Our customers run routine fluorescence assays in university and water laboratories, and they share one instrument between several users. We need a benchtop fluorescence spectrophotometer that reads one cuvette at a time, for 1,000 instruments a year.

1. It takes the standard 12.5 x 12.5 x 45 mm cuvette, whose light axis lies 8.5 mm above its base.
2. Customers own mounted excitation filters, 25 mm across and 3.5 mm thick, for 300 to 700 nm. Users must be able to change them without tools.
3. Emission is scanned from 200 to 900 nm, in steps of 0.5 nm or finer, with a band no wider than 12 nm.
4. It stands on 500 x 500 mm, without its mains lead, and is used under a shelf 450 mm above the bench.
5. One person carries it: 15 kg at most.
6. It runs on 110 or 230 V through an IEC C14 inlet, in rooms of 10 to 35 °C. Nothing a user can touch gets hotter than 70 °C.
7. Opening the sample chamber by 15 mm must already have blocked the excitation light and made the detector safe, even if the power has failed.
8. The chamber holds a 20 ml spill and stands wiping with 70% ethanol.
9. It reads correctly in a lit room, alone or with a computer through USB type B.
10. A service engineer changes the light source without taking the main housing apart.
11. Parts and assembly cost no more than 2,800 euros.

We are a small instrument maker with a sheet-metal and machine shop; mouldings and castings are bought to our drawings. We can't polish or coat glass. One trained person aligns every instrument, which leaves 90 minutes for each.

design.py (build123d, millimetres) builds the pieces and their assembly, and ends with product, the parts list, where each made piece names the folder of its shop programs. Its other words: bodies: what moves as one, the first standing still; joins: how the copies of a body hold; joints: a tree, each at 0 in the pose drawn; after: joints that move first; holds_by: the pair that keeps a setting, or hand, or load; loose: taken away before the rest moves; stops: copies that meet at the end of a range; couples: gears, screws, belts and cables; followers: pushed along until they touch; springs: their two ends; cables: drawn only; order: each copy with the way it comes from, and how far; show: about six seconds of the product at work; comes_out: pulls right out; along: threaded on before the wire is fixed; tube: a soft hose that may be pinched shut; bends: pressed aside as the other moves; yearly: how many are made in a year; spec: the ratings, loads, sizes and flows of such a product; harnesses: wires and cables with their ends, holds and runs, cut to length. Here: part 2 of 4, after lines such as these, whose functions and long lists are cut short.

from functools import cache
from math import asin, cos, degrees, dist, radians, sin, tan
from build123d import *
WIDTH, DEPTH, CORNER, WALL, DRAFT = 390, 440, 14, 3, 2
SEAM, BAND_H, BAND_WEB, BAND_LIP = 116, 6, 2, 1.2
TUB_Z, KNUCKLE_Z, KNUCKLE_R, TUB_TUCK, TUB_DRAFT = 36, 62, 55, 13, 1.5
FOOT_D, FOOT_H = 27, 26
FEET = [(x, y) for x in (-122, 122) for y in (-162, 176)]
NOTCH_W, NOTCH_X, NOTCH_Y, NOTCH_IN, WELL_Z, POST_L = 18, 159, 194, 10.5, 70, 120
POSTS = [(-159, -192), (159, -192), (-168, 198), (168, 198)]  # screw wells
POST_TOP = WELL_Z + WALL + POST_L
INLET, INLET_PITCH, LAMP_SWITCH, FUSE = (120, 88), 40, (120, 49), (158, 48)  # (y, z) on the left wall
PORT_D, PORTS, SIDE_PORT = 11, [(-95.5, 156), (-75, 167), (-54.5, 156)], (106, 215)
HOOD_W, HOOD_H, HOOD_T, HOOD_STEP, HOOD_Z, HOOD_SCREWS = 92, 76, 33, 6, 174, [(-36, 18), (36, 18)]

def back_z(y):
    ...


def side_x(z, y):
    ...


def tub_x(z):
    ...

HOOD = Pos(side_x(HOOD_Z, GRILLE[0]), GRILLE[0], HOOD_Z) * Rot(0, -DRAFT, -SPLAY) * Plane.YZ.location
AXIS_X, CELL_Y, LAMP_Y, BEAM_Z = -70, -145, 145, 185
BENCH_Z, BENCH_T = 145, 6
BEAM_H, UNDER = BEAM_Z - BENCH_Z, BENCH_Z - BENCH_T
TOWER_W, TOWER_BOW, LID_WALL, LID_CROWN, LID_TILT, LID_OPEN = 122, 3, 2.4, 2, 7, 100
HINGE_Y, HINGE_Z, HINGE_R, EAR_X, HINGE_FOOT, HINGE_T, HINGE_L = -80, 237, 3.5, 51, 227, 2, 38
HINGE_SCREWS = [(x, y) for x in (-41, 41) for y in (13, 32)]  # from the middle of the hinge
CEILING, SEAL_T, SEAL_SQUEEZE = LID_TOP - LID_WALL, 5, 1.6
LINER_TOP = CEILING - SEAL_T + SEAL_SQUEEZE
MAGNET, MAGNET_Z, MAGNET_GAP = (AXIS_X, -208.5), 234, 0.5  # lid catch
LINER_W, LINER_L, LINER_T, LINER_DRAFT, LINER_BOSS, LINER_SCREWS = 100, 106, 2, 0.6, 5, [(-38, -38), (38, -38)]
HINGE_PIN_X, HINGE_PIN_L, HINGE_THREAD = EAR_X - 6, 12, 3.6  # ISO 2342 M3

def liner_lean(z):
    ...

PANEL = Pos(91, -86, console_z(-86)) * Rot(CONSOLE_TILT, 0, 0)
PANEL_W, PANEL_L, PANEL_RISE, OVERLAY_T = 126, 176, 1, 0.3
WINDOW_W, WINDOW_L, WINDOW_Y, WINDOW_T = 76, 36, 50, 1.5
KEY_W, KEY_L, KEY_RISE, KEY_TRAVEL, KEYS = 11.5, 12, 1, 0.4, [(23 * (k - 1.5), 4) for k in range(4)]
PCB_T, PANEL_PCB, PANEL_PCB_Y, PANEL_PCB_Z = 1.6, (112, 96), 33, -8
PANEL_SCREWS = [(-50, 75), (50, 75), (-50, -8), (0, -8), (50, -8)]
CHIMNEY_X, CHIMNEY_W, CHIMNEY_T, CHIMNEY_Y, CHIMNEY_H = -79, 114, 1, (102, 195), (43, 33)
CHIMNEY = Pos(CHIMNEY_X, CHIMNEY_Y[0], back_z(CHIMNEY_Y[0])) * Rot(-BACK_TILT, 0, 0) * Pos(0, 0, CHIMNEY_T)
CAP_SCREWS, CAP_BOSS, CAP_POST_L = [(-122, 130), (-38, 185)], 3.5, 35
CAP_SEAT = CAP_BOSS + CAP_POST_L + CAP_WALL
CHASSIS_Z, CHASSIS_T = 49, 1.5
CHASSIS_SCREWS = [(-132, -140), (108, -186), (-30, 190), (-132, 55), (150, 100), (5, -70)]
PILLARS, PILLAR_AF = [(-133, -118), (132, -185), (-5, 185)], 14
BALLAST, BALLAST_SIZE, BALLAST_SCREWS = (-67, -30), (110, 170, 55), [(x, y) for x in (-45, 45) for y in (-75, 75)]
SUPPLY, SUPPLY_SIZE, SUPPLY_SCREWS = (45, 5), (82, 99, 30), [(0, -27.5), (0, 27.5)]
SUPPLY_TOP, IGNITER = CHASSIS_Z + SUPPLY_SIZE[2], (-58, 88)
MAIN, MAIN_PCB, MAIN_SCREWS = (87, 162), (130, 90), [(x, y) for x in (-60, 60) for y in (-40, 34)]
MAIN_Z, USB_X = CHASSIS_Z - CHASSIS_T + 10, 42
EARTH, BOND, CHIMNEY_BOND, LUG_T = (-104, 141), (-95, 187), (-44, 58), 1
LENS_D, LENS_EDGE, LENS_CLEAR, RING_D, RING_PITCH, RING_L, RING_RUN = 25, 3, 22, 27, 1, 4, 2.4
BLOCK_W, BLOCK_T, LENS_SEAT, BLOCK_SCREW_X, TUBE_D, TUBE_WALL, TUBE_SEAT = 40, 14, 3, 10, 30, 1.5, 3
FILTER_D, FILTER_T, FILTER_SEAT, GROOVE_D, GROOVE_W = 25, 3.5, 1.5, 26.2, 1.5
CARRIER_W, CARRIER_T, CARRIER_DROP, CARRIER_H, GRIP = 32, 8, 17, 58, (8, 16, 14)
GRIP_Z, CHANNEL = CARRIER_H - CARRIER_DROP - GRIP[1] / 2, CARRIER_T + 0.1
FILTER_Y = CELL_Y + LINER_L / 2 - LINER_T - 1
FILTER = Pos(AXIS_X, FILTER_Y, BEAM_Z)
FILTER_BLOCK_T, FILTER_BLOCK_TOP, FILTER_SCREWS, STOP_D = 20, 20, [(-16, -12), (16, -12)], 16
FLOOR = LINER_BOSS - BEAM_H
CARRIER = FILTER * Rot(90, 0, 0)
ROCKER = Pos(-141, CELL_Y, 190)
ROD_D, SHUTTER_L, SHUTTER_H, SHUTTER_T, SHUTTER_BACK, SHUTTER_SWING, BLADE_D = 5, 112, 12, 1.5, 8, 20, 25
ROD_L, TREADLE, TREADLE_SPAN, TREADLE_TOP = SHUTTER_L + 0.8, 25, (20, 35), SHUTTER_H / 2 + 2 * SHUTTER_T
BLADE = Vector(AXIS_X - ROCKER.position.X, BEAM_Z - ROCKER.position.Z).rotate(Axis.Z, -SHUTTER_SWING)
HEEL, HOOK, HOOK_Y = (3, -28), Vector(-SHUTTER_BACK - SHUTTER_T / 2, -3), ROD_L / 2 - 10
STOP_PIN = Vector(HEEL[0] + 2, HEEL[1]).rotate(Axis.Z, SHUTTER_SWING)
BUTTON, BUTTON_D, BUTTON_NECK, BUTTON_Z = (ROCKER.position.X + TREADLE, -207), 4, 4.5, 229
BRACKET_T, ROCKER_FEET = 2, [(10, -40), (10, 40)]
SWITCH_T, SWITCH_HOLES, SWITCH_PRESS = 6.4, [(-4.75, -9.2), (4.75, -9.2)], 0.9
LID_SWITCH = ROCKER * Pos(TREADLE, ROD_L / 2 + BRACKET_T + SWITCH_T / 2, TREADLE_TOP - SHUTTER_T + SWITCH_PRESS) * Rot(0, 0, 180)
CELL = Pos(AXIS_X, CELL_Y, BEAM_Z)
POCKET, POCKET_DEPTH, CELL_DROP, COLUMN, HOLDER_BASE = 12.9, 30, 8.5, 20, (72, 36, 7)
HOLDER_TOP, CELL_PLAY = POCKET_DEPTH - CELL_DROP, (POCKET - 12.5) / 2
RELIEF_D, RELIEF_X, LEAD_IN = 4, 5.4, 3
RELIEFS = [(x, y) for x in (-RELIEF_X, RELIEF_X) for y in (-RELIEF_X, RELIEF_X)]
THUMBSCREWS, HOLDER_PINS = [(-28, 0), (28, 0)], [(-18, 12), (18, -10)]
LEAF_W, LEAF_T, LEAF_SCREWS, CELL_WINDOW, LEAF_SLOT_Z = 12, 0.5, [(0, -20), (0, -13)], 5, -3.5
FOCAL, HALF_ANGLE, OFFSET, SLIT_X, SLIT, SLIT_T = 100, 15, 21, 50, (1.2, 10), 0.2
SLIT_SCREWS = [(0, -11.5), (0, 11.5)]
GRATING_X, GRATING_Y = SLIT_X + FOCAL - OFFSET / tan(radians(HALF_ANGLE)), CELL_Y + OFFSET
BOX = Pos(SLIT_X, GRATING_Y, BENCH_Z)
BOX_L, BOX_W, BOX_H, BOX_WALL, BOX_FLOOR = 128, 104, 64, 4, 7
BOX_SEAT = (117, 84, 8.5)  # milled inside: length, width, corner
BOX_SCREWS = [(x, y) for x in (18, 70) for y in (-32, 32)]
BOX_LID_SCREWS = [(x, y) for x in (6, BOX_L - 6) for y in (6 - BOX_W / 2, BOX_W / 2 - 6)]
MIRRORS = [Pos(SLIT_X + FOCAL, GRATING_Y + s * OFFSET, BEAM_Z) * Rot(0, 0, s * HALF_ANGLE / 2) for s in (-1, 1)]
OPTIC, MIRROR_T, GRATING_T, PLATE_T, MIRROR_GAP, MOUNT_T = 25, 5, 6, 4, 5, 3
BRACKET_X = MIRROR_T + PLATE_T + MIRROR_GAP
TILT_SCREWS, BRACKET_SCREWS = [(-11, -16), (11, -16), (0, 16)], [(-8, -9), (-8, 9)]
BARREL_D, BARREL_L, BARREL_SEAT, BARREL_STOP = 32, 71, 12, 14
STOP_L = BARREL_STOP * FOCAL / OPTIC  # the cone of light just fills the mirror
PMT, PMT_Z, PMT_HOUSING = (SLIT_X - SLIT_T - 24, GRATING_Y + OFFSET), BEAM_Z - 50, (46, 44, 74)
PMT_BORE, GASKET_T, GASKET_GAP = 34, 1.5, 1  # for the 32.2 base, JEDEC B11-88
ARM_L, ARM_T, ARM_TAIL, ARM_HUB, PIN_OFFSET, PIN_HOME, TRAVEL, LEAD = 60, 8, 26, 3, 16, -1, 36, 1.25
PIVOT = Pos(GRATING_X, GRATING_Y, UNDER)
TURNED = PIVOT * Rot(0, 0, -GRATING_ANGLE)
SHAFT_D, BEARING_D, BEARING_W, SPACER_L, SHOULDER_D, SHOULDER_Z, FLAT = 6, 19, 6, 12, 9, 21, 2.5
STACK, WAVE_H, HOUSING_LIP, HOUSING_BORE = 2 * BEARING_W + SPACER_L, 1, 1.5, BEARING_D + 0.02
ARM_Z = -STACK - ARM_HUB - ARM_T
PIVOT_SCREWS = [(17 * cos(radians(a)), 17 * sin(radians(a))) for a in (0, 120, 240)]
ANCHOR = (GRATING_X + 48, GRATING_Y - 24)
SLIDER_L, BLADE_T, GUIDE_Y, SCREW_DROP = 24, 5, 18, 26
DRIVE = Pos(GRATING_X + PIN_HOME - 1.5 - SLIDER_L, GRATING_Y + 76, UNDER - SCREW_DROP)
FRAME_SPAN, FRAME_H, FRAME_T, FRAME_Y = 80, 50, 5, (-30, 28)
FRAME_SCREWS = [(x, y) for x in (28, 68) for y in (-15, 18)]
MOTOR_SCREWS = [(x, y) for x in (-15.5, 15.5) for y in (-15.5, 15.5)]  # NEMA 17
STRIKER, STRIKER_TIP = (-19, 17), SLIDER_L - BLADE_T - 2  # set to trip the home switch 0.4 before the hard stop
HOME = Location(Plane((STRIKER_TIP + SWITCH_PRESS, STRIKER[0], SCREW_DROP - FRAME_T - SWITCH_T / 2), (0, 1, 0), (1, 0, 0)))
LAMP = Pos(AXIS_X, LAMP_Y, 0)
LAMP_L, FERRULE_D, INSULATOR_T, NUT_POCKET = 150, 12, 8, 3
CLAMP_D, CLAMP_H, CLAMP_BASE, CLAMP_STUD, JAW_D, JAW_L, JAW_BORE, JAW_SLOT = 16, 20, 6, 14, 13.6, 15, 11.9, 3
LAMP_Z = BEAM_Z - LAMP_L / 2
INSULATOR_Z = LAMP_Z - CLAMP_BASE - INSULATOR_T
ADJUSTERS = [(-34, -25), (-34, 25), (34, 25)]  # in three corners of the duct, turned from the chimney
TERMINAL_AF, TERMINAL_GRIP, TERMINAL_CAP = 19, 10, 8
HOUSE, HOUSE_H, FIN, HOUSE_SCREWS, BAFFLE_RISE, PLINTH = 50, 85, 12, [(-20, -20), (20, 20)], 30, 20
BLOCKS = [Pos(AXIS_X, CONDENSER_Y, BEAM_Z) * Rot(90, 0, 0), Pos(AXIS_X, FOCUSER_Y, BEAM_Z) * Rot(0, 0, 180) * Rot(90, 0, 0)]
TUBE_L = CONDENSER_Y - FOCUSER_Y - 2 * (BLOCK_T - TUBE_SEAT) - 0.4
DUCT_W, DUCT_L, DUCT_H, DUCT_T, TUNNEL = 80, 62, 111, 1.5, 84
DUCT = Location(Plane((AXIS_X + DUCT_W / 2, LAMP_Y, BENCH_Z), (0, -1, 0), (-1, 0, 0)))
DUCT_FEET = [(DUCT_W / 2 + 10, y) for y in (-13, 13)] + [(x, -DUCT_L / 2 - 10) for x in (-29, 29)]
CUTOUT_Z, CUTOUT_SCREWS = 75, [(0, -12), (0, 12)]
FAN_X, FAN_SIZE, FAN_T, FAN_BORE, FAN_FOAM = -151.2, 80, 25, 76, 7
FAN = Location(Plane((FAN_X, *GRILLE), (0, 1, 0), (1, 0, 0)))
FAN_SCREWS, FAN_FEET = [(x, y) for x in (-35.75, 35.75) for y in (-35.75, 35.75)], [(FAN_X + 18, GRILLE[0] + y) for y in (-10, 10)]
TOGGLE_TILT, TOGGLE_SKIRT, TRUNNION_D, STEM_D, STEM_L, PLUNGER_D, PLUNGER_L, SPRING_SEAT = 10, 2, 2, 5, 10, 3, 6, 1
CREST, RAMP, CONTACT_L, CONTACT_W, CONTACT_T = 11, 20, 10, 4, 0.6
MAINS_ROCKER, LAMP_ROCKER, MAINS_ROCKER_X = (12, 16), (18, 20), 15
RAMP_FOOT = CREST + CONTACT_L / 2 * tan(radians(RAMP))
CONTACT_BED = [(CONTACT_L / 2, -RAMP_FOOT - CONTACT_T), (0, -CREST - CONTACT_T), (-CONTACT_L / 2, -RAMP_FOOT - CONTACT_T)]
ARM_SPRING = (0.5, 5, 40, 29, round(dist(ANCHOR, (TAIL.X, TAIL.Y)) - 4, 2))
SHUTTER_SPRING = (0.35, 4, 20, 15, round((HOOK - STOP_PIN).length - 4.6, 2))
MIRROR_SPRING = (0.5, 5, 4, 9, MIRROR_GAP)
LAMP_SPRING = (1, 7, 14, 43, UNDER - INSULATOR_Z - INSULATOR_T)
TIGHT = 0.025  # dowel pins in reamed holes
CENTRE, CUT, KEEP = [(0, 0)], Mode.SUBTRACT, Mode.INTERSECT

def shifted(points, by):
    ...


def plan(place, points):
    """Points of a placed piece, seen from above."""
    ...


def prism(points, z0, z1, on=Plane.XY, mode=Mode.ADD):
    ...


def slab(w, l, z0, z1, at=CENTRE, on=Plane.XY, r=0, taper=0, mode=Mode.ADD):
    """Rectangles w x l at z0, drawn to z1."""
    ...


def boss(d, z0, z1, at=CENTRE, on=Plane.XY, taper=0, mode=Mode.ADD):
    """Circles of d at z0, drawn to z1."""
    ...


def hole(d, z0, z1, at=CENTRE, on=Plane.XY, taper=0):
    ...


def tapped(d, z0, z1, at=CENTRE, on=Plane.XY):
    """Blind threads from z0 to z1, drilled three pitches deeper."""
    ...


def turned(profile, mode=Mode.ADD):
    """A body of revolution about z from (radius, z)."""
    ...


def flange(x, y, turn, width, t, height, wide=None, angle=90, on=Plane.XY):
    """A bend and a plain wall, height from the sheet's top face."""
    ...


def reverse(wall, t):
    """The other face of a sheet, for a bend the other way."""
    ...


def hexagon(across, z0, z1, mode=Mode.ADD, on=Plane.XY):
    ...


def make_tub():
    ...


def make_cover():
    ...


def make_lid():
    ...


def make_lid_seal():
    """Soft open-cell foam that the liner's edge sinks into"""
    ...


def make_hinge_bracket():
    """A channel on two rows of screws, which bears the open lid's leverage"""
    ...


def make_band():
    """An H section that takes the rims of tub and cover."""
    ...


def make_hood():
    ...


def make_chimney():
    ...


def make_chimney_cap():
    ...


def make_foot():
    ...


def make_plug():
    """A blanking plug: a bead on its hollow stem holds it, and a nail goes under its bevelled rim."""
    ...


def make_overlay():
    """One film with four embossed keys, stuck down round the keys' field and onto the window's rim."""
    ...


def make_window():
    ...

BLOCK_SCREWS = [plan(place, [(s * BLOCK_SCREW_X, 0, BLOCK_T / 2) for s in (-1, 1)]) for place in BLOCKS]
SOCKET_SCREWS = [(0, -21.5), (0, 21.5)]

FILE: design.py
# ---- Excitation optics and sample chamber
def make_lens_block():
    """The beam is its z axis."""
    with BuildPart() as p:
        slab(BLOCK_W, BEAM_H + BLOCK_W / 2, 0, BLOCK_T, [(0, BLOCK_W / 4 - BEAM_H / 2)], r=2)
        hole(LENS_CLEAR, 0, BLOCK_T)
        hole(LENS_D + 0.2, LENS_SEAT, BLOCK_T)
        hole(RING_D - RING_PITCH, LENS_SEAT + 0.8, BLOCK_T)
        hole(RING_D, LENS_SEAT + RING_RUN, BLOCK_T)
        hole(TUBE_D + 0.2, BLOCK_T - TUBE_SEAT, BLOCK_T)
        tapped(4, BEAM_H, BEAM_H - 12, [(s * BLOCK_SCREW_X, BLOCK_T / 2) for s in (-1, 1)], Plane.XZ)
    return p.part


def make_lens_ring():
    with BuildPart() as p:
        boss(RING_D, 0, RING_L)
        hole(LENS_CLEAR, 0, RING_L)
        slab(RING_D, 2, RING_L - 1, RING_L, mode=CUT)
    return p.part


def make_beam_tube():
    with BuildPart() as p:
        boss(TUBE_D, 0, TUBE_L)
        hole(TUBE_D - 2 * TUBE_WALL, 0, TUBE_L)
    return p.part


@cache
def liner_body(inset):
    """The liner as a solid, standing on z = 0; with an inset, the room inside it."""
    with BuildPart() as p:
        slab(LINER_W - 2 * inset, LINER_L - 2 * inset, LINER_TOP - BENCH_Z, inset, r=6 - inset, taper=LINER_DRAFT)
        fillet(p.edges().group_by(Axis.Z)[0], 3 - inset)
    return p.part


@cache
def liner_ports():
    """What the rear, right and front walls are pierced by."""
    ports = []
    for d, way, at, on in ((LENS_CLEAR, -1, [(0, BEAM_H)], Plane.XZ), (BARREL_D + 0.6, 1, [(0, BEAM_H)], Plane.YZ), (PORT_D, 1, shifted(PORTS, (-AXIS_X, -BENCH_Z)), Plane.XZ)):
        with BuildPart() as p:
            boss(d, way * (LINER_W / 2 - 4), way * (LINER_L / 2 + 5), at, on)
        ports.append(p.part)
    return ports


def make_liner():
    """A seamless tub: every hole in its floor is in a boss, and it holds 25 ml of spill below them."""
    fixings = THUMBSCREWS + HOLDER_PINS + LINER_SCREWS + shifted(FILTER_SCREWS, (0, FILTER_Y - CELL_Y))
    with BuildPart() as p:
        add(liner_body(0))
        add(liner_body(LINER_T), mode=CUT)
        fillet(p.faces().sort_by(Axis.Z)[-1].inner_wires()[0].edges(), 1)
        boss(9.5, LINER_BOSS, 1, fixings, taper=-1)
        hole(4.5, 0, LINER_BOSS, fixings)
        add(liner_ports(), mode=CUT)
    return p.part


def make_filter_block():
    half = CARRIER_W / 2 + 0.2
    with BuildPart() as p:
        slab(48, FILTER_BLOCK_TOP - FLOOR, 0, FILTER_BLOCK_T, [(0, (FILTER_BLOCK_TOP + FLOOR) / 2)], Plane.XZ, r=1)
        prism([(-half, -CARRIER_DROP, 5.5), (half, -CARRIER_DROP, 5.5), (half, 30), (-half, 30)], 0, CHANNEL, Plane.XZ, CUT)
        hole(STOP_D, 0, FILTER_BLOCK_T, on=Plane.XZ)
        tapped(4, FLOOR, FLOOR + 11, FILTER_SCREWS)
    return p.part


def make_filter_carrier():
    """Its grip also keys it: back to front that lands on the liner's rim, upside down on the block, and the lid can't shut."""
    with BuildPart() as p:
        slab(CARRIER_W, CARRIER_H, 0, CARRIER_T, [(0, CARRIER_H / 2 - CARRIER_DROP)], r=6)
        slab(*GRIP[:2], CARRIER_T, CARRIER_T + GRIP[2], [(0, GRIP_Z)], r=2)
        hole(LENS_CLEAR, 0, CARRIER_T)
        hole(FILTER_D + 0.2, FILTER_SEAT, CARRIER_T)  # for standard 25 mm filters
        hole(GROOVE_D, FILTER_SEAT + FILTER_T, FILTER_SEAT + FILTER_T + GROOVE_W)  # its lip presses the O-ring onto the filter
    return p.part


def make_shutter():
    """The front leg has the treadle, the rear one the blade, the heel and a tab for the switch; x lies along the rod, y points up."""
    t, half, h, (near, far) = SHUTTER_T, SHUTTER_L / 2, SHUTTER_H / 2, TREADLE_SPAN
    side, root = Plane((0, 0, SHUTTER_BACK), (0, 0, 1), (-1, 0, 0)), t - SHUTTER_BACK
    with BuildPart() as p:
        slab(SHUTTER_L - 4 * t, SHUTTER_H, 0, -t)
        hole(2, 0, -t, [(HOOK_Y, HOOK.Y)])
        for s in (-1, 1):
            leg = flange(s * (half - 2 * t), 0, -90 * s, SHUTTER_H, t, SHUTTER_BACK + far)
            flange(s * h, (near + far) / 2 - root, -90 * s, far - near, t, 11, on=reverse(leg, t))
        prism([(far - 8, -h), (BLADE.X - 5, BLADE.Y - 5), (BLADE.X + 3, BLADE.Y + 5), (far, h - 2)], -half, t - half, side)
        boss(BLADE_D, -half, t - half, [(BLADE.X, BLADE.Y)], side)
        slab(6, 4 - HEEL[1], -half, t - half, [(HEEL[0] - 3, HEEL[1] / 2 - 2)], side, r=2)
        hole(ROD_D + 0.2, -half, half, on=side)
    return p.part


def make_shutter_rod():
    with BuildPart() as p:
        boss(ROD_D, 0, ROD_L)
        tapped(3, 0, 7)
        tapped(3, ROD_L, ROD_L - 7)
    return p.part


def make_shutter_button():
    """Screwed into the lid, in or out by up to 1 mm until the shut lid works the switch, then locked by its nut."""
    r, top = BUTTON_D / 2, BUTTON_Z - ROCKER.position.Z - TREADLE_TOP
    with BuildPart() as p:
        turned([(0, -6), (1.2, -6), (1.5, -5.7), (1.5, BUTTON_NECK), (r, BUTTON_NECK), (r, top, 1.5), (0, top)])
    return p.part


def make_shutter_bracket():
    """Holds the rod between its ears; the rear one carries the stop pin and the lid's switch."""
    t, half, rise = BRACKET_T, ROD_L / 2, ROCKER.position.Z - BENCH_Z - BRACKET_T
    side = Plane((0, 0, rise), (1, 0, 0), (0, -1, 0))
    with BuildPart() as p:
        slab(26, ROD_L - 2 * t, 0, -t, [(6, 0)])
        hole(3.4, 0, -t, ROCKER_FEET)
        hole(10.5, 0, -t, plan(ROCKER.inverse(), PILLARS[:1]))
        for s in (-1, 1):
            flange(6, s * (half - t), 90 - 90 * s, 26, t, rise + 5)
        slab(24, 12, -half, -half - t, [(TREADLE - 3, -1)], side, r=1.5)
        hole(3.2, -ROD_L, ROD_L, on=side)
        hole(4, 0, -ROD_L, [(STOP_PIN.X, STOP_PIN.Y)], side)
        hole(2, 0, -ROD_L, shifted(SWITCH_HOLES, (TREADLE, (LID_SWITCH.position - ROCKER.position).Z)), side)
    return p.part


LEAF_FACES = [Plane.XZ, Plane((0, 0, 0), (0, -1, 0), (-1, 0, 0))]


def make_cuvette_holder():
    """Each window faces a slot, so that the beam leaves the holder and the emission lens looks at no lit wall."""
    half, mouth = COLUMN / 2, 2 * (RELIEF_X + LEAD_IN)
    with BuildPart() as p:
        slab(*HOLDER_BASE[:2], FLOOR, FLOOR + HOLDER_BASE[2], r=4)
        slab(COLUMN, COLUMN, FLOOR, HOLDER_TOP, r=2)
        slab(POCKET, POCKET, -CELL_DROP, HOLDER_TOP, mode=CUT)  # standard cuvette holder
        hole(RELIEF_D, -CELL_DROP, HOLDER_TOP, RELIEFS)
        slab(mouth, mouth, HOLDER_TOP, HOLDER_TOP - 2, r=LEAD_IN, taper=45, mode=CUT)
        for face in LEAF_FACES:
            hole(CELL_WINDOW, 0, -half, on=face)
            slab(CELL_WINDOW, POCKET_DEPTH, 0, half, [(0, LEAF_SLOT_Z + POCKET_DEPTH / 2)], face, mode=CUT)
            tapped(3, half, half - 5.5, LEAF_SCREWS, face)
        hole(4.5, FLOOR, 0, THUMBSCREWS)
        hole(4.2, FLOOR, 0, HOLDER_PINS)
    return p.part


def make_leaf_spring():
    """Drawn free: its nose stands 0.5 into the cuvette. The beam passes through its window."""
    half, w, nose = COLUMN / 2, LEAF_W / 2, CELL_WINDOW / 2 - 0.5
    with BuildPart() as p:
        with BuildSketch(Plane.YZ):
            with BuildLine():
                FilletPolyline((-24, half), (8, half), (15, 5), (22.5, 8.7), radius=3.1)
                offset(amount=LEAF_T, side=Side.LEFT)
            make_face()
        extrude(amount=w, both=True)
        for s in (-1, 1):
            prism([(s * nose, 6, 1), (s * LEAF_W, 6), (s * LEAF_W, 30), (s * nose, 30)], 0, COLUMN, mode=CUT)
        slab(CELL_WINDOW + 2, CELL_WINDOW + 2, half, COLUMN, r=1, mode=CUT)
        hole(3.2, half, COLUMN, LEAF_SCREWS)
    return p.part


# ---- Monochromator and detector
def box_casting():
    """With stock on the rim, the floor and the slit wall."""
    top = BOX_H + 1
    with BuildPart() as p:
        slab(BOX_L + 3.5, BOX_W, top, -1, [(BOX_L / 2 - 1.75, 0)], r=6, taper=DRAFT)
        with BuildSketch(Plane.XY.offset(top)) as s:
            with Locations((BOX_L / 2 + 0.5, 0)):
                Rectangle(BOX_L - 2 * BOX_WALL - 1, BOX_W - 2 * BOX_WALL - 1)
            with Locations(*BOX_LID_SCREWS):
                Circle(5, mode=CUT)
            fillet(s.vertices(), 5)
        extrude(amount=BOX_FLOOR + 1.2 - top, taper=DRAFT, mode=CUT)
        fillet(p.faces().filter_by(Axis.Z).sort_by(Axis.Z)[1].edges(), 2)
    return p.part


def make_monochromator_box():
    ports = [(s * OFFSET, BEAM_H) for s in (-1, 1)]
    keys = [tuple((BOX.inverse() * place * Pos(BOX_L - FOCAL - BOX_WALL / 2, *screw)).position)[1:] for place in MIRRORS for screw in TILT_SCREWS]
    with BuildPart() as p:
        add(box_casting())
        slab(2 * BOX_L, 2 * BOX_W, 0, BOX_H, [(BOX_L, 0)], mode=KEEP)
        slab(*BOX_SEAT[:2], BOX_FLOOR, BOX_H, [(BOX_WALL + BOX_SEAT[0] / 2, 0)], r=BOX_SEAT[2], mode=CUT)
        hole(12, 0, BOX_WALL, ports, Plane.YZ)
        hole(3.4, 0, BOX_WALL, [at for port in ports for at in shifted(SLIT_SCREWS, port)], Plane.YZ)
        hole(5, BOX_L - 6.5, BOX_L, keys, Plane.YZ)  # the mirrors are tilted from outside, with the lid on
        hole(11, 0, BOX_FLOOR, [(GRATING_X - SLIT_X, 0)])
        hole(4.5, 0, BOX_FLOOR, BOX_SCREWS)
        hole(3, 0, BOX_FLOOR, [at for place in MIRRORS for at in plan(BOX.inverse() * place, BRACKET_SCREWS)])
        tapped(3, BOX_H, BOX_H - 8, BOX_LID_SCREWS)
    return p.part


def make_box_lid():
    with BuildPart() as p:
        slab(BOX_L, BOX_W, 0, 1.5, [(BOX_L / 2, 0)], r=5)
        hole(3.4, 0, 1.5, BOX_LID_SCREWS)
    return p.part


def make_box_gasket():
    with BuildPart() as p:
        slab(BOX_L, BOX_W, 0, GASKET_T, r=5)
        slab(BOX_L - 20, BOX_W - 20, 0, GASKET_T, r=5, mode=CUT)
        hole(3.4, 0, GASKET_T, shifted(BOX_LID_SCREWS, (-BOX_L / 2, 0)))
    return p.part


def make_detector_gasket():
    return make_disc(PMT_HOUSING[1], GASKET_T, PMT_BORE)


def make_slit():
    with BuildPart() as p:
        boss(BARREL_D, 0, SLIT_T)
        slab(*SLIT, 0, SLIT_T, mode=CUT)
        hole(3.1, 0, SLIT_T, SLIT_SCREWS)
    return p.part


def make_lens_barrel():
    seat = BARREL_L - BARREL_SEAT
    with BuildPart() as p:
        boss(BARREL_D, 0, BARREL_L)
        hole(BARREL_STOP, 0, BARREL_L)
        hole(LENS_CLEAR, STOP_L, BARREL_L)
        hole(LENS_D + 0.2, seat, BARREL_L)
        hole(RING_D - RING_PITCH, seat + 0.8, BARREL_L)
        hole(RING_D, seat + RING_RUN, BARREL_L)
        tapped(3, 0, 7, SLIT_SCREWS)
    return p.part


def make_detector_housing():
    l, w, h = PMT_HOUSING
    with BuildPart() as p:
        slab(l, w, GASKET_GAP, h, [((l - w) / 2, 0)])
        hole(PMT_BORE, 0, h - 2.5)
        hole(12, 0, l, [(0, BEAM_H)], Plane.YZ)
        hole(3, 0, l, shifted(SLIT_SCREWS, (0, BEAM_H)), Plane.YZ)
    return p.part


def make_mirror_bracket():
    t, beam = MOUNT_T, BEAM_H - BOX_FLOOR - MOUNT_T
    with BuildPart() as p:
        prism([(-14, -16, 2), (BRACKET_X - t, -16), (BRACKET_X - t, 16), (-14, 16, 2)], -t, 0)
        hole(3.4, 0, -t, BRACKET_SCREWS)
        flange(BRACKET_X - t, 0, -90, 32, t, beam + 21)
        hole(3.2, BRACKET_X, BRACKET_X + t, shifted(TILT_SCREWS, (0, beam)), Plane.YZ)
    return p.part


def make_mirror_plate():
    with BuildPart() as p:
        slab(32, 42, 0, PLATE_T, r=3)
        hole(3, 0, PLATE_T, TILT_SCREWS)
    return p.part


GRATING_SEAT = BEAM_Z - OPTIC / 2 - UNDER - SHOULDER_Z


def make_grating_holder():
    """The grating's ruled face lies on the axis."""
    with BuildPart() as p:
        slab(18, 18, 0, GRATING_SEAT + OPTIC - 5, [(-1, 0)], r=1)
        slab(20, 20, GRATING_SEAT, GRATING_SEAT + OPTIC, [(10 - GRATING_T, 0)], mode=CUT)
        hole(SHAFT_D, 0, GRATING_SEAT)
        hole(3, 0, 10, [(0, 7)], Plane.YZ)
    return p.part


SHAFT_FLATS = [(ARM_Z, ARM_Z + 7), (SHOULDER_Z + 4, SHOULDER_Z + 11)]


def make_grating_shaft():
    r, top = SHAFT_D / 2, SHAFT_FLATS[1][1]
    with BuildPart() as p:
        turned([(0, ARM_Z), (r - 0.3, ARM_Z), (r, ARM_Z + 0.3), (r, 0), (SHOULDER_D / 2, 0), (SHOULDER_D / 2, SHOULDER_Z), (r - 0.01, SHOULDER_Z), (r - 0.01, top - 0.3), (r - 0.3, top), (0, top)])
        for z0, z1 in SHAFT_FLATS:
            slab(2, SHAFT_D, z0, z1, [(FLAT + 1, 0)], mode=CUT)
    return p.part


def make_bearing_housing():
    """The wave washer on its lip presses both bearings, through the inner rings' spacer, up against the bench."""
    r, seat = HOUSING_BORE / 2, -STACK - WAVE_H
    with BuildPart() as p:
        turned([(8, seat - HOUSING_LIP), (13, seat - HOUSING_LIP), (13, -4), (21, -4), (21, 0), (r, 0), (r, seat), (8, seat)])
        hole(3.4, -4, 0, PIVOT_SCREWS)
    return p.part


def make_bearing_spacer():
    return make_disc(SHOULDER_D, SPACER_L, SHAFT_D + 0.1)


def make_sine_arm():
    with BuildPart() as p:
        prism([(-5, -ARM_TAIL - 5, 4), (5, -ARM_TAIL - 5, 4), (9, 0, 30), (5, ARM_L + 5, 4), (-5, ARM_L + 5, 4), (-9, 0, 30)], 0, ARM_T)
        boss(SHOULDER_D, ARM_T, ARM_T + ARM_HUB)
        hole(SHAFT_D, 0, ARM_T + ARM_HUB)
        hole(3 - TIGHT, 0, ARM_T, [(0, ARM_L)])
        hole(4, 0, ARM_T, [(0, -ARM_TAIL)])
        hole(3, 0, 10, [(0, ARM_T / 2)], Plane.YZ)
    return p.part


def make_drive_frame():
    """A length of channel; the lead screw is its x axis."""
    t, span, low, web = FRAME_T, FRAME_SPAN, SCREW_DROP - FRAME_H, SCREW_DROP - FRAME_T
    with BuildPart() as p:
        prism([(-t, low), (0, low), (0, web), (span, web), (span, low), (span + t, low), (span + t, SCREW_DROP), (-t, SCREW_DROP)], -FRAME_Y[1], -FRAME_Y[0], Plane.XZ)
        hole(BEARING_D + 0.05, -t, 0, on=Plane.YZ)
        hole(22.1, span, span + t, on=Plane.YZ)  # NEMA 17 pilot
        hole(3.4, span, span + t, MOTOR_SCREWS, Plane.YZ)
        hole(6.02, -t, 0, [(GUIDE_Y, 0)], Plane.YZ)
        hole(6 - TIGHT, span, span + t, [(GUIDE_Y, 0)], Plane.YZ)
        hole(4, web, SCREW_DROP, FRAME_SCREWS)
        hole(2, web, SCREW_DROP, plan(HOME, [(x, 0, z) for x, z in SWITCH_HOLES]))
    return p.part


COLLAR, COLLAR_D, SOCKET_L, JOURNAL_D = (SLIDER_L + TRAVEL, FRAME_SPAN - 1), 14, 15, SHAFT_D + 0.006  # k5


def make_lead_screw():
    """M8, with a journal at one end and a socket for the motor's shaft at the other."""
    with BuildPart() as p:
        turned([(0, -BEARING_W), (2.7, -BEARING_W), (JOURNAL_D / 2, 0.3 - BEARING_W), (JOURNAL_D / 2, 0), (4, 0), (4, COLLAR[0]), (COLLAR_D / 2, COLLAR[0]), (COLLAR_D / 2, COLLAR[1]), (0, COLLAR[1])])
        hole(5, COLLAR[1], COLLAR[1] - SOCKET_L)
        hole(3, 0, COLLAR_D, [(0, COLLAR[1] - 7)], Plane.YZ)
    return p.part


SLIDER_BODY = [(-9, -8, 2), (26, -8, 2), (26, 8, 2), (-9, 8, 2)]


def make_slider():
    """Nut and blade in one; the lead screw is its z axis."""
    with BuildPart() as p:
        prism(SLIDER_BODY, 0, SLIDER_L)
        prism([*SLIDER_BODY[:2], (26, 20, 2), (-33, 20, 2), (-33, 2, 2), (-9, 2, 5.5)], SLIDER_L - BLADE_T, SLIDER_L)
        hole(8, 0, SLIDER_L)
        hole(6.2, 0, SLIDER_L, [(GUIDE_Y, 0)])
        hole(3, 0, SLIDER_L, [STRIKER])
    return p.part


def coil(wire, outside, turns, free, fitted):
    """The room that a coil spring fills as fitted."""
    with BuildPart() as p:
        boss(outside, 0, fitted)
        hole(outside - 2 * wire, 0, fitted)
    return p.part


def make_arm_spring():
    return coil(*ARM_SPRING)


def make_shutter_spring():
    return coil(*SHUTTER_SPRING)


def make_mirror_spring():
    return coil(*MIRROR_SPRING)


def make_lamp_spring():
    return coil(*LAMP_SPRING)


# ---- Bought units
def make_lamp():
    r, half = FERRULE_D / 2, LAMP_L / 2
    with BuildPart() as p:
        turned([(0, 0), (10, 0), (10, 8, 12), (4.5, 16, 6), (4.5, half - 25), (r, half - 25), (r, half), (0, half)])
        mirror(about=Plane.XY)
    return p.part


def make_lens(front, back=0):
    """front, back: how far its faces bulge beyond the rim."""
    r, c = LENS_D / 2, LENS_CLEAR / 2 - 0.1
    with BuildPart() as p:
        with BuildSketch(Plane.XZ):
            with BuildLine():
                Polyline((c, 0), (r, 0), (r, LENS_EDGE), (c, LENS_EDGE))
                TangentArc((0, LENS_EDGE + front), (c, LENS_EDGE), tangent=(1, 0))
                TangentArc((0, -back), (c, 0), tangent=(1, 0)) if back else Line((0, 0), (c, 0))
                Line((0, -back), (0, LENS_EDGE + front))
            make_face()
        revolve()
    return p.part


def make_disc(d, t, bore=0):
    with BuildPart() as p:
        boss(d, 0, t)
        if bore:
            hole(bore, 0, t)
    return p.part


def make_mirror():
    with BuildPart() as p:
        slab(OPTIC, OPTIC, -1, MIRROR_T, on=Plane.YZ)
        with Locations(Pos(-2 * FOCAL, 0, 0) * Rot(0, 0, 180)):
            Sphere(2 * FOCAL, mode=CUT)
    return p.part


def make_cuvette():
    with BuildPart() as p:
        slab(12.5, 12.5, 0, 45)
        slab(10, 10, 1.25, 45, mode=CUT)
    return p.part


def make_photomultiplier():
    with BuildPart() as p:
        turned([(0, -12), (10, -12), (10, 0), (16.1, 0), (16.1, 16), (14.25, 16), (14.25, 80, 8), (0, 80)])
    return p.part


def make_tube_socket():
    with BuildPart() as p:
        turned([(0, -38), (16, -38), (16, -2), (26, -2), (26, 4), (PMT_BORE / 2, 4), (PMT_BORE / 2, 0), (10, 0), (10, -12), (0, -12)])
        hole(3.4, -2, 4, SOCKET_SCREWS)
    return p.part


def make_motor():
    with BuildPart() as p:
        slab(42, 42, 0, 34, r=4)
        boss(22, -2, 0)
        hole(5.1, -2, 20)
        hole(3, 0, 4.5, MOTOR_SCREWS)
    return p.part


def make_motor_shaft():
    with BuildPart() as p:
        boss(5, -20, 20)
        slab(2, 5, -20, -5, [(3, 0)], mode=CUT)
    return p.part


def make_microswitch():
    """The tip of its free plunger is the origin."""
    with BuildPart() as p:
        slab(20, SWITCH_T, -12, -2)
        slab(4.1, 3.1, -5.2, -2, mode=CUT)
        slab(1, 2, -15, -12, [(-8, 0), (0, 0), (8, 0)])
        hole(2.3, -SWITCH_T, SWITCH_T, SWITCH_HOLES, Plane.XZ)
    return p.part


def make_key_switch():
    with BuildPart() as p:
        slab(12, 12, 0, 3.5)
        hole(7.1, 2.5 - KEY_TRAVEL, 3.5)
    return p.part


def make_key_stem():
    with BuildPart() as p:
        boss(7, 2.5, PANEL_RISE + KEY_RISE - PANEL_PCB_Z)
    return p.part


def make_fan():
    with BuildPart() as p:
        slab(FAN_SIZE, FAN_SIZE, -FAN_T, 0, r=4)
        hole(FAN_BORE, -FAN_T, 0)
        slab(FAN_SIZE - 2, 4, -3, 0)
        slab(4, FAN_SIZE - 2, -3, 0)
        boss(32, -3, 0)
        boss(8, -18, 0)
        hole(4.3, -FAN_T, 0, FAN_SCREWS)
    return p.part


def make_fan_rotor():
    with BuildPart() as p:
        boss(32, 1 - FAN_T, -3.5)
        with Locations((0, 0, -14)), PolarLocations(25, 7):
            Box(22, 22, 1.2, rotation=(40, 0, 0))
        hole(8.1, -18, -3.5)
    return p.part


def make_thermal_switch():
    with BuildPart() as p:
        slab(8, 31, 0, 1, r=3.5)
        boss(16, 0, 10)
        slab(0.8, 4.8, 10, 14, [(-5, 0), (5, 0)])
        boss(3, 10, 13)
        hole(3.4, 0, 1, CUTOUT_SCREWS)
    return p.part


def make_supply(size, screws):
    with BuildPart() as p:
        slab(*size[:2], 0, size[2], r=1)
        hole(3, 0, 6, screws)
    return p.part


def make_lamp_supply():
    """The cathode's plug sits deep in an insulating tower."""
    rear, tower_at = -BALLAST_SIZE[1] / 2, shifted([IGNITER], (-BALLAST[0], -CHASSIS_Z))
    with BuildPart() as p:
        add(make_supply(BALLAST_SIZE, BALLAST_SCREWS))
        boss(20, rear, rear - 30, tower_at, Plane.XZ)
        hole(10, rear - 3, rear - 30, tower_at, Plane.XZ)
    return p.part


def rocker_well(w, l, on):
    """A rocker's room: a floor that stops it both ways, eyes for its trunnions, and a well down to the blade."""
    tilt = radians(TOGGLE_TILT)
    side = Plane(on.location * Plane.YZ.location)
    slab(w + 0.2, l + 3, -l / 2 * sin(tilt) - TOGGLE_SKIRT * cos(tilt), 3, on=on, mode=CUT)
    hole(TRUNNION_D + 0.1, -w / 2 - 1.2, w / 2 + 1.2, on=side)
    prism([(-CONTACT_L / 2, 0), (CONTACT_L / 2, 0), *CONTACT_BED], -STEM_D / 2 - 0.5, STEM_D / 2 + 0.5, side, CUT)


def make_inlet():
    ears = [(0, -INLET_PITCH / 2), (0, INLET_PITCH / 2)]
    with BuildPart() as p:
        prism([(-29.5, -14.5, 3), (0, -25, 6), (29.5, -14.5, 3), (29.5, 14.5, 3), (0, 25, 6), (-29.5, 14.5, 3)], 0, 3)
        slab(47, 27.2, -18, 0, r=1)
        prism([(-22, -7), (-17, -12), (-6, -12), (-6, 12), (-17, 12), (-22, 7)], -14, 3, mode=CUT)  # IEC C14
        slab(4, 2, -14, 0, [(-12, -7), (-12, 7), (-16, 0)])
        slab(9, 24, 2.4, 3, [(1.5, 0)], mode=CUT)
        rocker_well(*MAINS_ROCKER, Plane(Pos(MAINS_ROCKER_X, 0, 0)))
        slab(0.8, 4.8, -26, -18, [(-14, 0), (0, 0), (14, 0)])
        hole(3.4, 0, 3, ears)
        hole(6.8, 3, 1.2, ears, taper=45)
    return p.part


def make_lamp_switch():
    with BuildPart() as p:
        slab(30, 25, 0, 2.5, r=1)
        slab(27.2, 22.2, -16, 0)
        prism([(-14.2, -WALL), (14.2, -WALL), (13.5, -9), (-13.5, -9)], -3, 3, Plane.XZ)
        rocker_well(*LAMP_ROCKER, Plane(Rot(0, 0, 90)))
        slab(0.8, 4.8, -24, -16, [(-6, 5), (6, 5)])
    return p.part


def make_rocker(w, l):
    """Rocks about x; its stem holds the spring and guides the plunger."""
    with BuildPart() as p:
        prism([(-l / 2, -TOGGLE_SKIRT), (l / 2, -TOGGLE_SKIRT), (l / 2, 4.5), (0, 3.2), (-l / 2, 4.5)], -w / 2, w / 2, Plane.YZ)
        boss(TRUNNION_D, -w / 2 - 1, w / 2 + 1, on=Plane.YZ)
        boss(STEM_D, -STEM_L, 0)
        hole(PLUNGER_D + 0.1, -STEM_L, SPRING_SEAT)
    return p.part


def make_toggle_plunger():
    """The face under its spring is the origin."""
    with BuildPart() as p:
        boss(PLUNGER_D, 0, PLUNGER_D / 2 - PLUNGER_L)
        with Locations((0, 0, PLUNGER_D / 2 - PLUNGER_L)):
            Sphere(PLUNGER_D / 2)
    return p.part


def make_contact_blade():
    with BuildPart() as p:
        prism([(-CONTACT_L / 2, -RAMP_FOOT), (0, -CREST, CONTACT_T), (CONTACT_L / 2, -RAMP_FOOT), *CONTACT_BED], -CONTACT_W / 2, CONTACT_W / 2, Plane.YZ)
    return p.part


def make_fuse_holder():
    with BuildPart() as p:
        turned([(0, -28), (5, -28), (5, -12), (6, -12), (6, 0), (7.5, 0), (7.5, 3), (5.5, 3), (5.5, 6), (0, 6)])
        slab(1.2, 8, 4.5, 6, mode=CUT)
        slab(12, 2, -12, 0, [(0, 6.1)], mode=CUT)
        slab(0.6, 3, -33, -28, [(-3, 0), (3, 0)])
    return p.part


def make_tie_mount():
    with BuildPart() as p:
        slab(19, 19, 0, 1.2, r=2)
        slab(6, 9, 1.2, 4.5)
        slab(6, 5, 1.2, 3.2, mode=CUT)
    return p.part


def make_grommet():
    with BuildPart() as p:
        turned([(1.75, 2), (5.5, 2), (5.5, 0), (4, 0), (4, -BENCH_T), (4.5, -BENCH_T), (3.5, -BENCH_T - 2), (1.75, -BENCH_T - 2)])
    return p.part

@cache
def standard(code):
    """Screws, nuts, washers, pins and spacers by their standard's name."""
    kind, size = code.rsplit(" ", 1)
    d, length = (*map(float, size.lstrip("M").split("x")), 0)[:2]
    with BuildPart() as p:
        if kind == "ISO4762":
            boss(d, -length, 0)
            boss(1.5 * d + (1 if d > 2 else 0.8), 0, d)
            hexagon(0.8 * d, d / 2, d, CUT)
        elif kind == "ISO10642":
            turned([(0, -length), (d / 2, -length), (d / 2, -0.62 * d), (1.12 * d, 0), (0, 0)])
            hexagon(2, -1.3, 0, CUT)
        elif kind == "TAPPING":
            turned([(0, -length), (0.1 * d, -length), (d / 2, 0.8 * d - length), (d / 2, 0), (0.95 * d, 0), (0.95 * d, 0.83 * d, 0.4 * d), (0, 0.83 * d)])
        elif kind == "ISO4026":
            boss(d, -length, 0)
        elif kind.endswith("ISO 2342"):
            boss(d, 0, length)
            slab(0.5, d, length - 1, length, mode=CUT)
        elif kind in ("ISO4032", "ISO4035", "ISO10511"):
            across, high = (7, 5) if kind == "ISO10511" else {3: (5.5, 2.4), 4: (7, 3.2), 8: (13, 4), 12: (18, 6)}[d]
            hexagon(across, 0, high)
            hole(d, 0, high)
        elif kind == "ISO7380":
            turned([(0, -length), (d / 2, -length), (d / 2, 0), (0.95 * d, 0), (0.95 * d, 0.1 * d), (0.7 * d, 0.55 * d, 0.7 * d), (0, 0.55 * d)])
            hexagon(2.5, 0.9, d, CUT)
        elif kind.endswith("DIN 6798"):
            add(make_disc(8, 0.8, 4.3))
        elif kind == "ISO7089":
            add(make_disc(9, 0.8, 4.3))
        elif kind == "INSERT":
            add(make_disc(d + 1, -length, d))
        elif kind == "STANDOFF":
            add(make_disc(d + 1.2, length, d))
        elif kind == "ORING":
            Torus((d + length) / 2, length / 2)
        elif kind.endswith("spacer"):
            hexagon(1.5 * d + 1, 0, length)
            boss(d, -2 * d + 0.5, 0)
            hole(d, length - 3 * d, length)
        elif kind.startswith("grooved"):
            boss(d, 0, length)
            boss(d + 0.08, length - 6, length)
            if "neck" in kind:
                turned([(0.35 * d, 1.2), (d, 1.2), (d, 2.8), (0.35 * d, 2.8)], CUT)
        elif kind.endswith("DIN 464"):
            turned([(0, -length), (d / 2, -length), (d / 2, 0), (d, 0), (d, 6), (2 * d, 6), (2 * d, 9.5), (0, 9.5)])
        else:
            boss(d, 0, length)
    return p.part


# Standard parts: name, standard, places
def spots(points, z, on=Location(), flip=False):
    on = on.location if isinstance(on, Plane) else on
    return [on * Pos(x, y, z) * Rot(180 * flip, 0, 0) for x, y in points]


def mains(y, z):
    """A place on the tub's left wall, z outward."""
    return Plane((-tub_x(z), y, z), (0, -1, 0), OUTWARD).location


OUTWARD = (-cos(radians(TUB_DRAFT)), 0, -sin(radians(TUB_DRAFT)))
ALONG_X, ALONG_Y, FLIP = Plane.YZ.location, Plane.XZ.location, Rot(180, 0, 0)
SCREW_AXIS, MOTOR_X, LAMP_TOP, HOUSE_TOP = DRIVE * ALONG_X, FRAME_SPAN + FRAME_T, LAMP_Z + LAMP_L, BENCH_Z + PLINTH + HOUSE_H
SLITS = [Plane((SLIT_X, GRATING_Y + s * OFFSET, BEAM_Z), (0, -1, 0), (-1, 0, 0)).location for s in (-1, 1)]
BARREL = SLITS[0] * Pos(0, 0, SLIT_T)
LENSES = [*(place * Pos(0, 0, LENS_SEAT) for place in BLOCKS), BARREL * Pos(0, 0, BARREL_L - BARREL_SEAT)]
CUTOUT, EXHAUST = DUCT * Pos(0, CUTOUT_Z, -DUCT_T) * Rot(0, 180, 0), FAN * Pos(0, 0, -DUCT_T - FAN_T) * FLIP
ROD, SLIDER = ROCKER * ALONG_Y, SCREW_AXIS * Pos(0, 0, PIN_OFFSET - PIN_HOME)
RETURN = ROD * Pos(0, 0, -HOOK_Y) * Plane(STOP_PIN, z_dir=HOOK - STOP_PIN).location * Pos(0, 0, 2)
TOGGLES = {"Mains": mains(*INLET) * Pos(MAINS_ROCKER_X, 0, 0), "Lamp": mains(*LAMP_SWITCH) * Rot(0, 0, 90)}
SWITCHED_ON = {name: place * Rot(-TOGGLE_TILT, 0, 0) for name, place in TOGGLES.items()}
STUDS = spots([EARTH, BOND], CHASSIS_Z) + spots([CHIMNEY_BOND], 0, CHIMNEY)  # faces under the ring terminals
LUGS = spots(CENTRE, LAMP_Z - CLAMP_BASE - CLAMP_STUD, LAMP, True) + spots(CENTRE, LAMP_TOP + TERMINAL_CAP, LAMP) + spots([BOND], BENCH_Z)
HARDWARE = {
    "Foot screw": ("TAPPING 4.2x16", spots(FEET, FOOT_H - 5.8, flip=True)),
    "Foot washer": ("ISO7089 M4", spots(FEET, FOOT_H - 5.8)),
    "Inlet screw": ("ISO10642 M3x10", spots([(0, -INLET_PITCH / 2), (0, INLET_PITCH / 2)], 3, mains(*INLET))),
    "Inlet nut": ("ISO4032 M3", spots([(0, -INLET_PITCH / 2), (0, INLET_PITCH / 2)], -WALL, mains(*INLET), True)),
    "Fuse nut": ("ISO4035 M12x1", spots(CENTRE, -WALL, mains(*FUSE), True)),
    "Chassis insert": ("INSERT M4x8", spots(CHASSIS_SCREWS, CHASSIS_Z - CHASSIS_T)),
    "Chassis screw": ("ISO4762 M4x8", spots(CHASSIS_SCREWS, CHASSIS_Z)),
    "Standoff": ("STANDOFF M3x10", spots(shifted(MAIN_SCREWS, MAIN), CHASSIS_Z - CHASSIS_T)),
    "Earth stud": ("STUD M4x12", [face * Pos(0, 0, -t) for face, t in zip(STUDS, (CHASSIS_T, CHASSIS_T, CHIMNEY_T))]),
    "Lock washer": ("toothed lock washer DIN 6798 M4", [face * Pos(0, 0, LUG_T) for face in STUDS + LUGS]),
    "Earth nut": ("ISO4032 M4", [face * Pos(0, 0, LUG_T + 0.8) for face in STUDS]),
    "Pillar screw": ("ISO4762 M5x12", spots(PILLARS, CHASSIS_Z - CHASSIS_T, flip=True)),
    "Supply screw": ("ISO4762 M3x6", spots(shifted(BALLAST_SCREWS, BALLAST) + shifted(SUPPLY_SCREWS, SUPPLY), CHASSIS_Z - CHASSIS_T, flip=True)),
    "Board screw": ("ISO4762 M3x6", spots(shifted(MAIN_SCREWS, MAIN), MAIN_Z + PCB_T)),
    "Bench screw": ("ISO4762 M5x16", spots(PILLARS, BENCH_Z)),
    "Liner screw": ("ISO4762 M4x10", spots(LINER_SCREWS, FLOOR, CELL)),
    "Holder pin": ("ISO2338 4x16", spots(HOLDER_PINS, UNDER - BEAM_Z, CELL)),
    "Thumbscrew": ("knurled thumb screw DIN 464 M4x16", spots(THUMBSCREWS, FLOOR + HOLDER_BASE[2], CELL)),
    "Leaf screw": ("ISO4762 M3x5", [at for face in LEAF_FACES for at in spots(LEAF_SCREWS, COLUMN / 2 + LEAF_T, CELL * face.location)]),
    "Filter ring": ("ORING 22x2", spots(CENTRE, FILTER_SEAT + FILTER_T + 0.85, CARRIER)),
    "Filter block screw": ("ISO4762 M4x20", spots(plan(FILTER, FILTER_SCREWS), UNDER, flip=True)),
    "Button insert": ("INSERT M3x5", spots([BUTTON], BUTTON_Z, flip=True)),
    "Button nut": ("ISO4032 M3", spots([BUTTON], BUTTON_Z, flip=True)),
    "Rod screw": ("ISO4762 M3x8", spots(CENTRE, ROD_L / 2 + BRACKET_T, ROD) + spots(CENTRE, -ROD_L / 2 - BRACKET_T, ROD, True)),
    "Stop pin": ("grooved pin with neck DIN 1469 4x14", spots([(STOP_PIN.X, STOP_PIN.Y)], 2 - HOOK_Y, ROD, True)),
    "Shutter bracket screw": ("ISO4762 M3x8", spots(plan(ROCKER, ROCKER_FEET), BENCH_Z + BRACKET_T)),
    "Lid switch screw": ("ISO4762 M2x8", spots(SWITCH_HOLES, SWITCH_T / 2, LID_SWITCH * ALONG_Y)),
    "Switch screw": ("ISO4762 M2x10", spots(SWITCH_HOLES, SWITCH_T / 2, DRIVE * HOME * ALONG_Y)),
    "Lens block screw": ("ISO4762 M4x16", spots(BLOCK_SCREWS[0] + BLOCK_SCREWS[1], UNDER, flip=True)),
    "Barrel ring": ("ORING 31x2", spots(CENTRE, LINER_W / 2 - liner_lean(BEAM_Z) + 0.7, CELL * ALONG_X)),
    "Slit screw": ("ISO4762 M3x10", [at for place in SLITS for at in spots(SLIT_SCREWS, -BOX_WALL, place, True)]),
    "Box screw": ("ISO4762 M4x12", spots(BOX_SCREWS, BOX_FLOOR, BOX)),
    "Box lid screw": ("ISO4762 M3x8", spots(BOX_LID_SCREWS, BOX_H + GASKET_GAP + 1.5, BOX)),
    "Tilt screw": ("ISO4762 M3x12", [at for place in MIRRORS for at in spots(TILT_SCREWS, BRACKET_X + MOUNT_T, place * ALONG_X)]),
    "Mirror bracket screw": ("ISO4762 M3x8", [at for place in MIRRORS for at in spots(BRACKET_SCREWS, BOX_FLOOR + MOUNT_T - BEAM_H, place)]),
    "Socket screw": ("ISO4762 M3x10", spots(shifted(SOCKET_SCREWS, PMT), UNDER - 6, flip=True)),
    "Pivot screw": ("ISO4762 M3x8", spots(PIVOT_SCREWS, -4, PIVOT, True)),
    "Striker": ("ISO4026 M3x10", spots([STRIKER], STRIKER_TIP + 10, SLIDER)),
    "Striker nut": ("ISO4032 M3", spots([STRIKER], SLIDER_L, SLIDER)),
    "Follower pin": ("ISO2338 3x20", spots([(0, ARM_L)], ARM_Z, TURNED)),
    "Tail pin": ("grooved pin with neck DIN 1469 4x14", spots([(0, -ARM_TAIL)], ARM_Z - 6, TURNED)),
    "Anchor pin": ("grooved pin with neck DIN 1469 4x45", spots([ANCHOR], UNDER + ARM_Z - 6)),
    "Set screw": ("ISO4026 M3x5", [*spots([(0, SHOULDER_Z + 7), (0, ARM_Z + ARM_T / 2)], FLAT + 5, TURNED * ALONG_X), *spots([(0, COLLAR[1] - 7)], 7, SCREW_AXIS * ALONG_X),
                                   *spots([(0, LAMP_TOP - TERMINAL_GRIP / 2)], FERRULE_D / 2 + 5, LAMP * ALONG_X)]),
    "Guide rod": ("ISO2338 6x90", spots([(GUIDE_Y, 0)], -FRAME_T, SCREW_AXIS)),
    "Motor screw": ("ISO4762 M3x8", spots(MOTOR_SCREWS, FRAME_SPAN, SCREW_AXIS, True)),
    "Frame screw": ("ISO4762 M4x10", spots(plan(DRIVE, FRAME_SCREWS), BENCH_Z)),
    "Adjusting screw": ("ISO4762 M4x55", spots(ADJUSTERS, BENCH_Z, LAMP)),
    "Lock nut": ("ISO10511 M4", [LAMP * Plane((x, y, INSULATOR_Z + NUT_POCKET), (x, y), (0, 0, -1)).location for x, y in ADJUSTERS]),
    "Clamp nut": ("ISO4035 M8", spots(CENTRE, INSULATOR_Z, LAMP, True)),
    "Lug screw": ("ISO7380 M4x8", [face * Pos(0, 0, LUG_T + 0.8) for face in LUGS]),
    "House screw": ("ISO4762 M4x35", spots(HOUSE_SCREWS, UNDER, LAMP, True)),
    "Baffle spacer": ("male-female hex spacer M3x30", spots(HOUSE_SCREWS, HOUSE_TOP, LAMP)),
    "Baffle screw": ("ISO4762 M3x6", spots(HOUSE_SCREWS, HOUSE_TOP + BAFFLE_RISE + 1, LAMP)),
    "Thermal switch screw": ("TAPPING 2.9x6.5", spots(CUTOUT_SCREWS, 1, CUTOUT)),
    "Duct screw": ("ISO4762 M3x6", spots(DUCT_FEET, BENCH_Z + DUCT_T, LAMP)),
    "Fan screw": ("TAPPING 4.8x9.5", spots(FAN_SCREWS, 0, FAN)),
    "Fan bracket screw": ("ISO4762 M3x6", spots(FAN_FEET, BENCH_Z + DUCT_T)),
    "Hinge pin": (f"slotted headless screw with shank ISO 2342 M3x{HINGE_PIN_L}", [Pos(AXIS_X + s * HINGE_PIN_X, HINGE_Y, HINGE_Z) * Rot(0, 90 * s, 0) for s in (-1, 1)]),
    "Hinge screw": ("TAPPING 3.5x9.5", spots(shifted(HINGE_SCREWS, (AXIS_X, HINGE_Y)), HINGE_FOOT - HINGE_T, flip=True)),
    "Magnet": ("MAGNET 6x3", spots([MAGNET], MAGNET_Z - 3 - MAGNET_GAP) + spots([MAGNET], MAGNET_Z)),
    "Panel insert": ("INSERT M3x5", spots(PANEL_SCREWS, PANEL_PCB_Z, PANEL, True)),
    "Panel screw": ("ISO4762 M3x6", spots(PANEL_SCREWS, PANEL_PCB_Z - PCB_T, PANEL, True)),
    "Hood screw": ("TAPPING 4.2x13", spots(HOOD_SCREWS, -WALL, HOOD, True)),
    "Post insert": ("INSERT M4x8", spots(POSTS, POST_TOP, flip=True)),
    "Cover post": ("male-female hex spacer M4x120", spots(POSTS, POST_TOP, flip=True)),
    "Cover screw": ("ISO4762 M4x12", spots(POSTS, WELL_Z, flip=True)),
    "Cap insert": ("INSERT M4x8", [Pos(x, y, back_z(y) + CAP_BOSS) for x, y in CAP_SCREWS]),
    "Cap post": ("male-female hex spacer M4x35", [Pos(x, y, back_z(y) + CAP_BOSS) for x, y in CAP_SCREWS]),
    "Cap screw": ("ISO4762 M4x10", [Pos(x, y, back_z(y) + CAP_SEAT) for x, y in CAP_SCREWS]),
}


def hardware(name):
    code, places = HARDWARE[name]
    return copies(standard(code), places)


def copies(piece, places):
    return [place * piece for place in places]


if __name__ == "__main__":
    bearings = [PIVOT * Pos(0, 0, -BEARING_W), PIVOT * Pos(0, 0, -STACK), SCREW_AXIS * Pos(0, 0, -BEARING_W)]
    ports = [Pos(x, 0.5 - DEPTH / 2 + TOWER_BOW * (2 * (x - AXIS_X) / TOWER_W) ** 2, z) * ALONG_Y for x, z in PORTS]
    ports += [Pos(x, CELL_Y - LINER_L / 2 + LINER_T + liner_lean(z), z) * Rot(LINER_DRAFT - 90, 0, 0) for x, z in PORTS]  # the liner has its own
    assembly = Compound(children=[
        Location() * make_tub(),  # Tub-1
        Location() * make_cover(),  # Cover-1
        Pos(0, 0, SEAM) * make_band(),  # Band-1
        Location() * make_lid(),  # Lid-1
        Pos(AXIS_X, CELL_Y, CEILING - SEAL_T) * make_lid_seal(),  # Lid seal-1
        Pos(AXIS_X, HINGE_Y, HINGE_FOOT) * make_hinge_bracket(),  # Hinge bracket-1
        HOOD * make_hood(),  # Hood-1
        CHIMNEY * make_chimney(),  # Chimney-1
        Location() * make_chimney_cap(),  # Chimney cap-1
        *copies(make_foot(), spots(FEET, 0)),  # Foot
        *copies(make_plug(), [*ports, Pos(-side_x(*SIDE_PORT[::-1]), *SIDE_PORT) * Rot(0, -90, 0)]),  # Plug
        PANEL * Pos(0, 0, PANEL_RISE) * make_overlay(),  # Overlay-1
        PANEL * Pos(0, WINDOW_Y, PANEL_RISE - WINDOW_T) * make_window(),  # Window-1
        *copies(make_key_switch(), spots(KEYS, PANEL_PCB_Z, PANEL)),  # Key switch
        *copies(make_key_stem(), spots(KEYS, PANEL_PCB_Z, PANEL)),  # Key stem
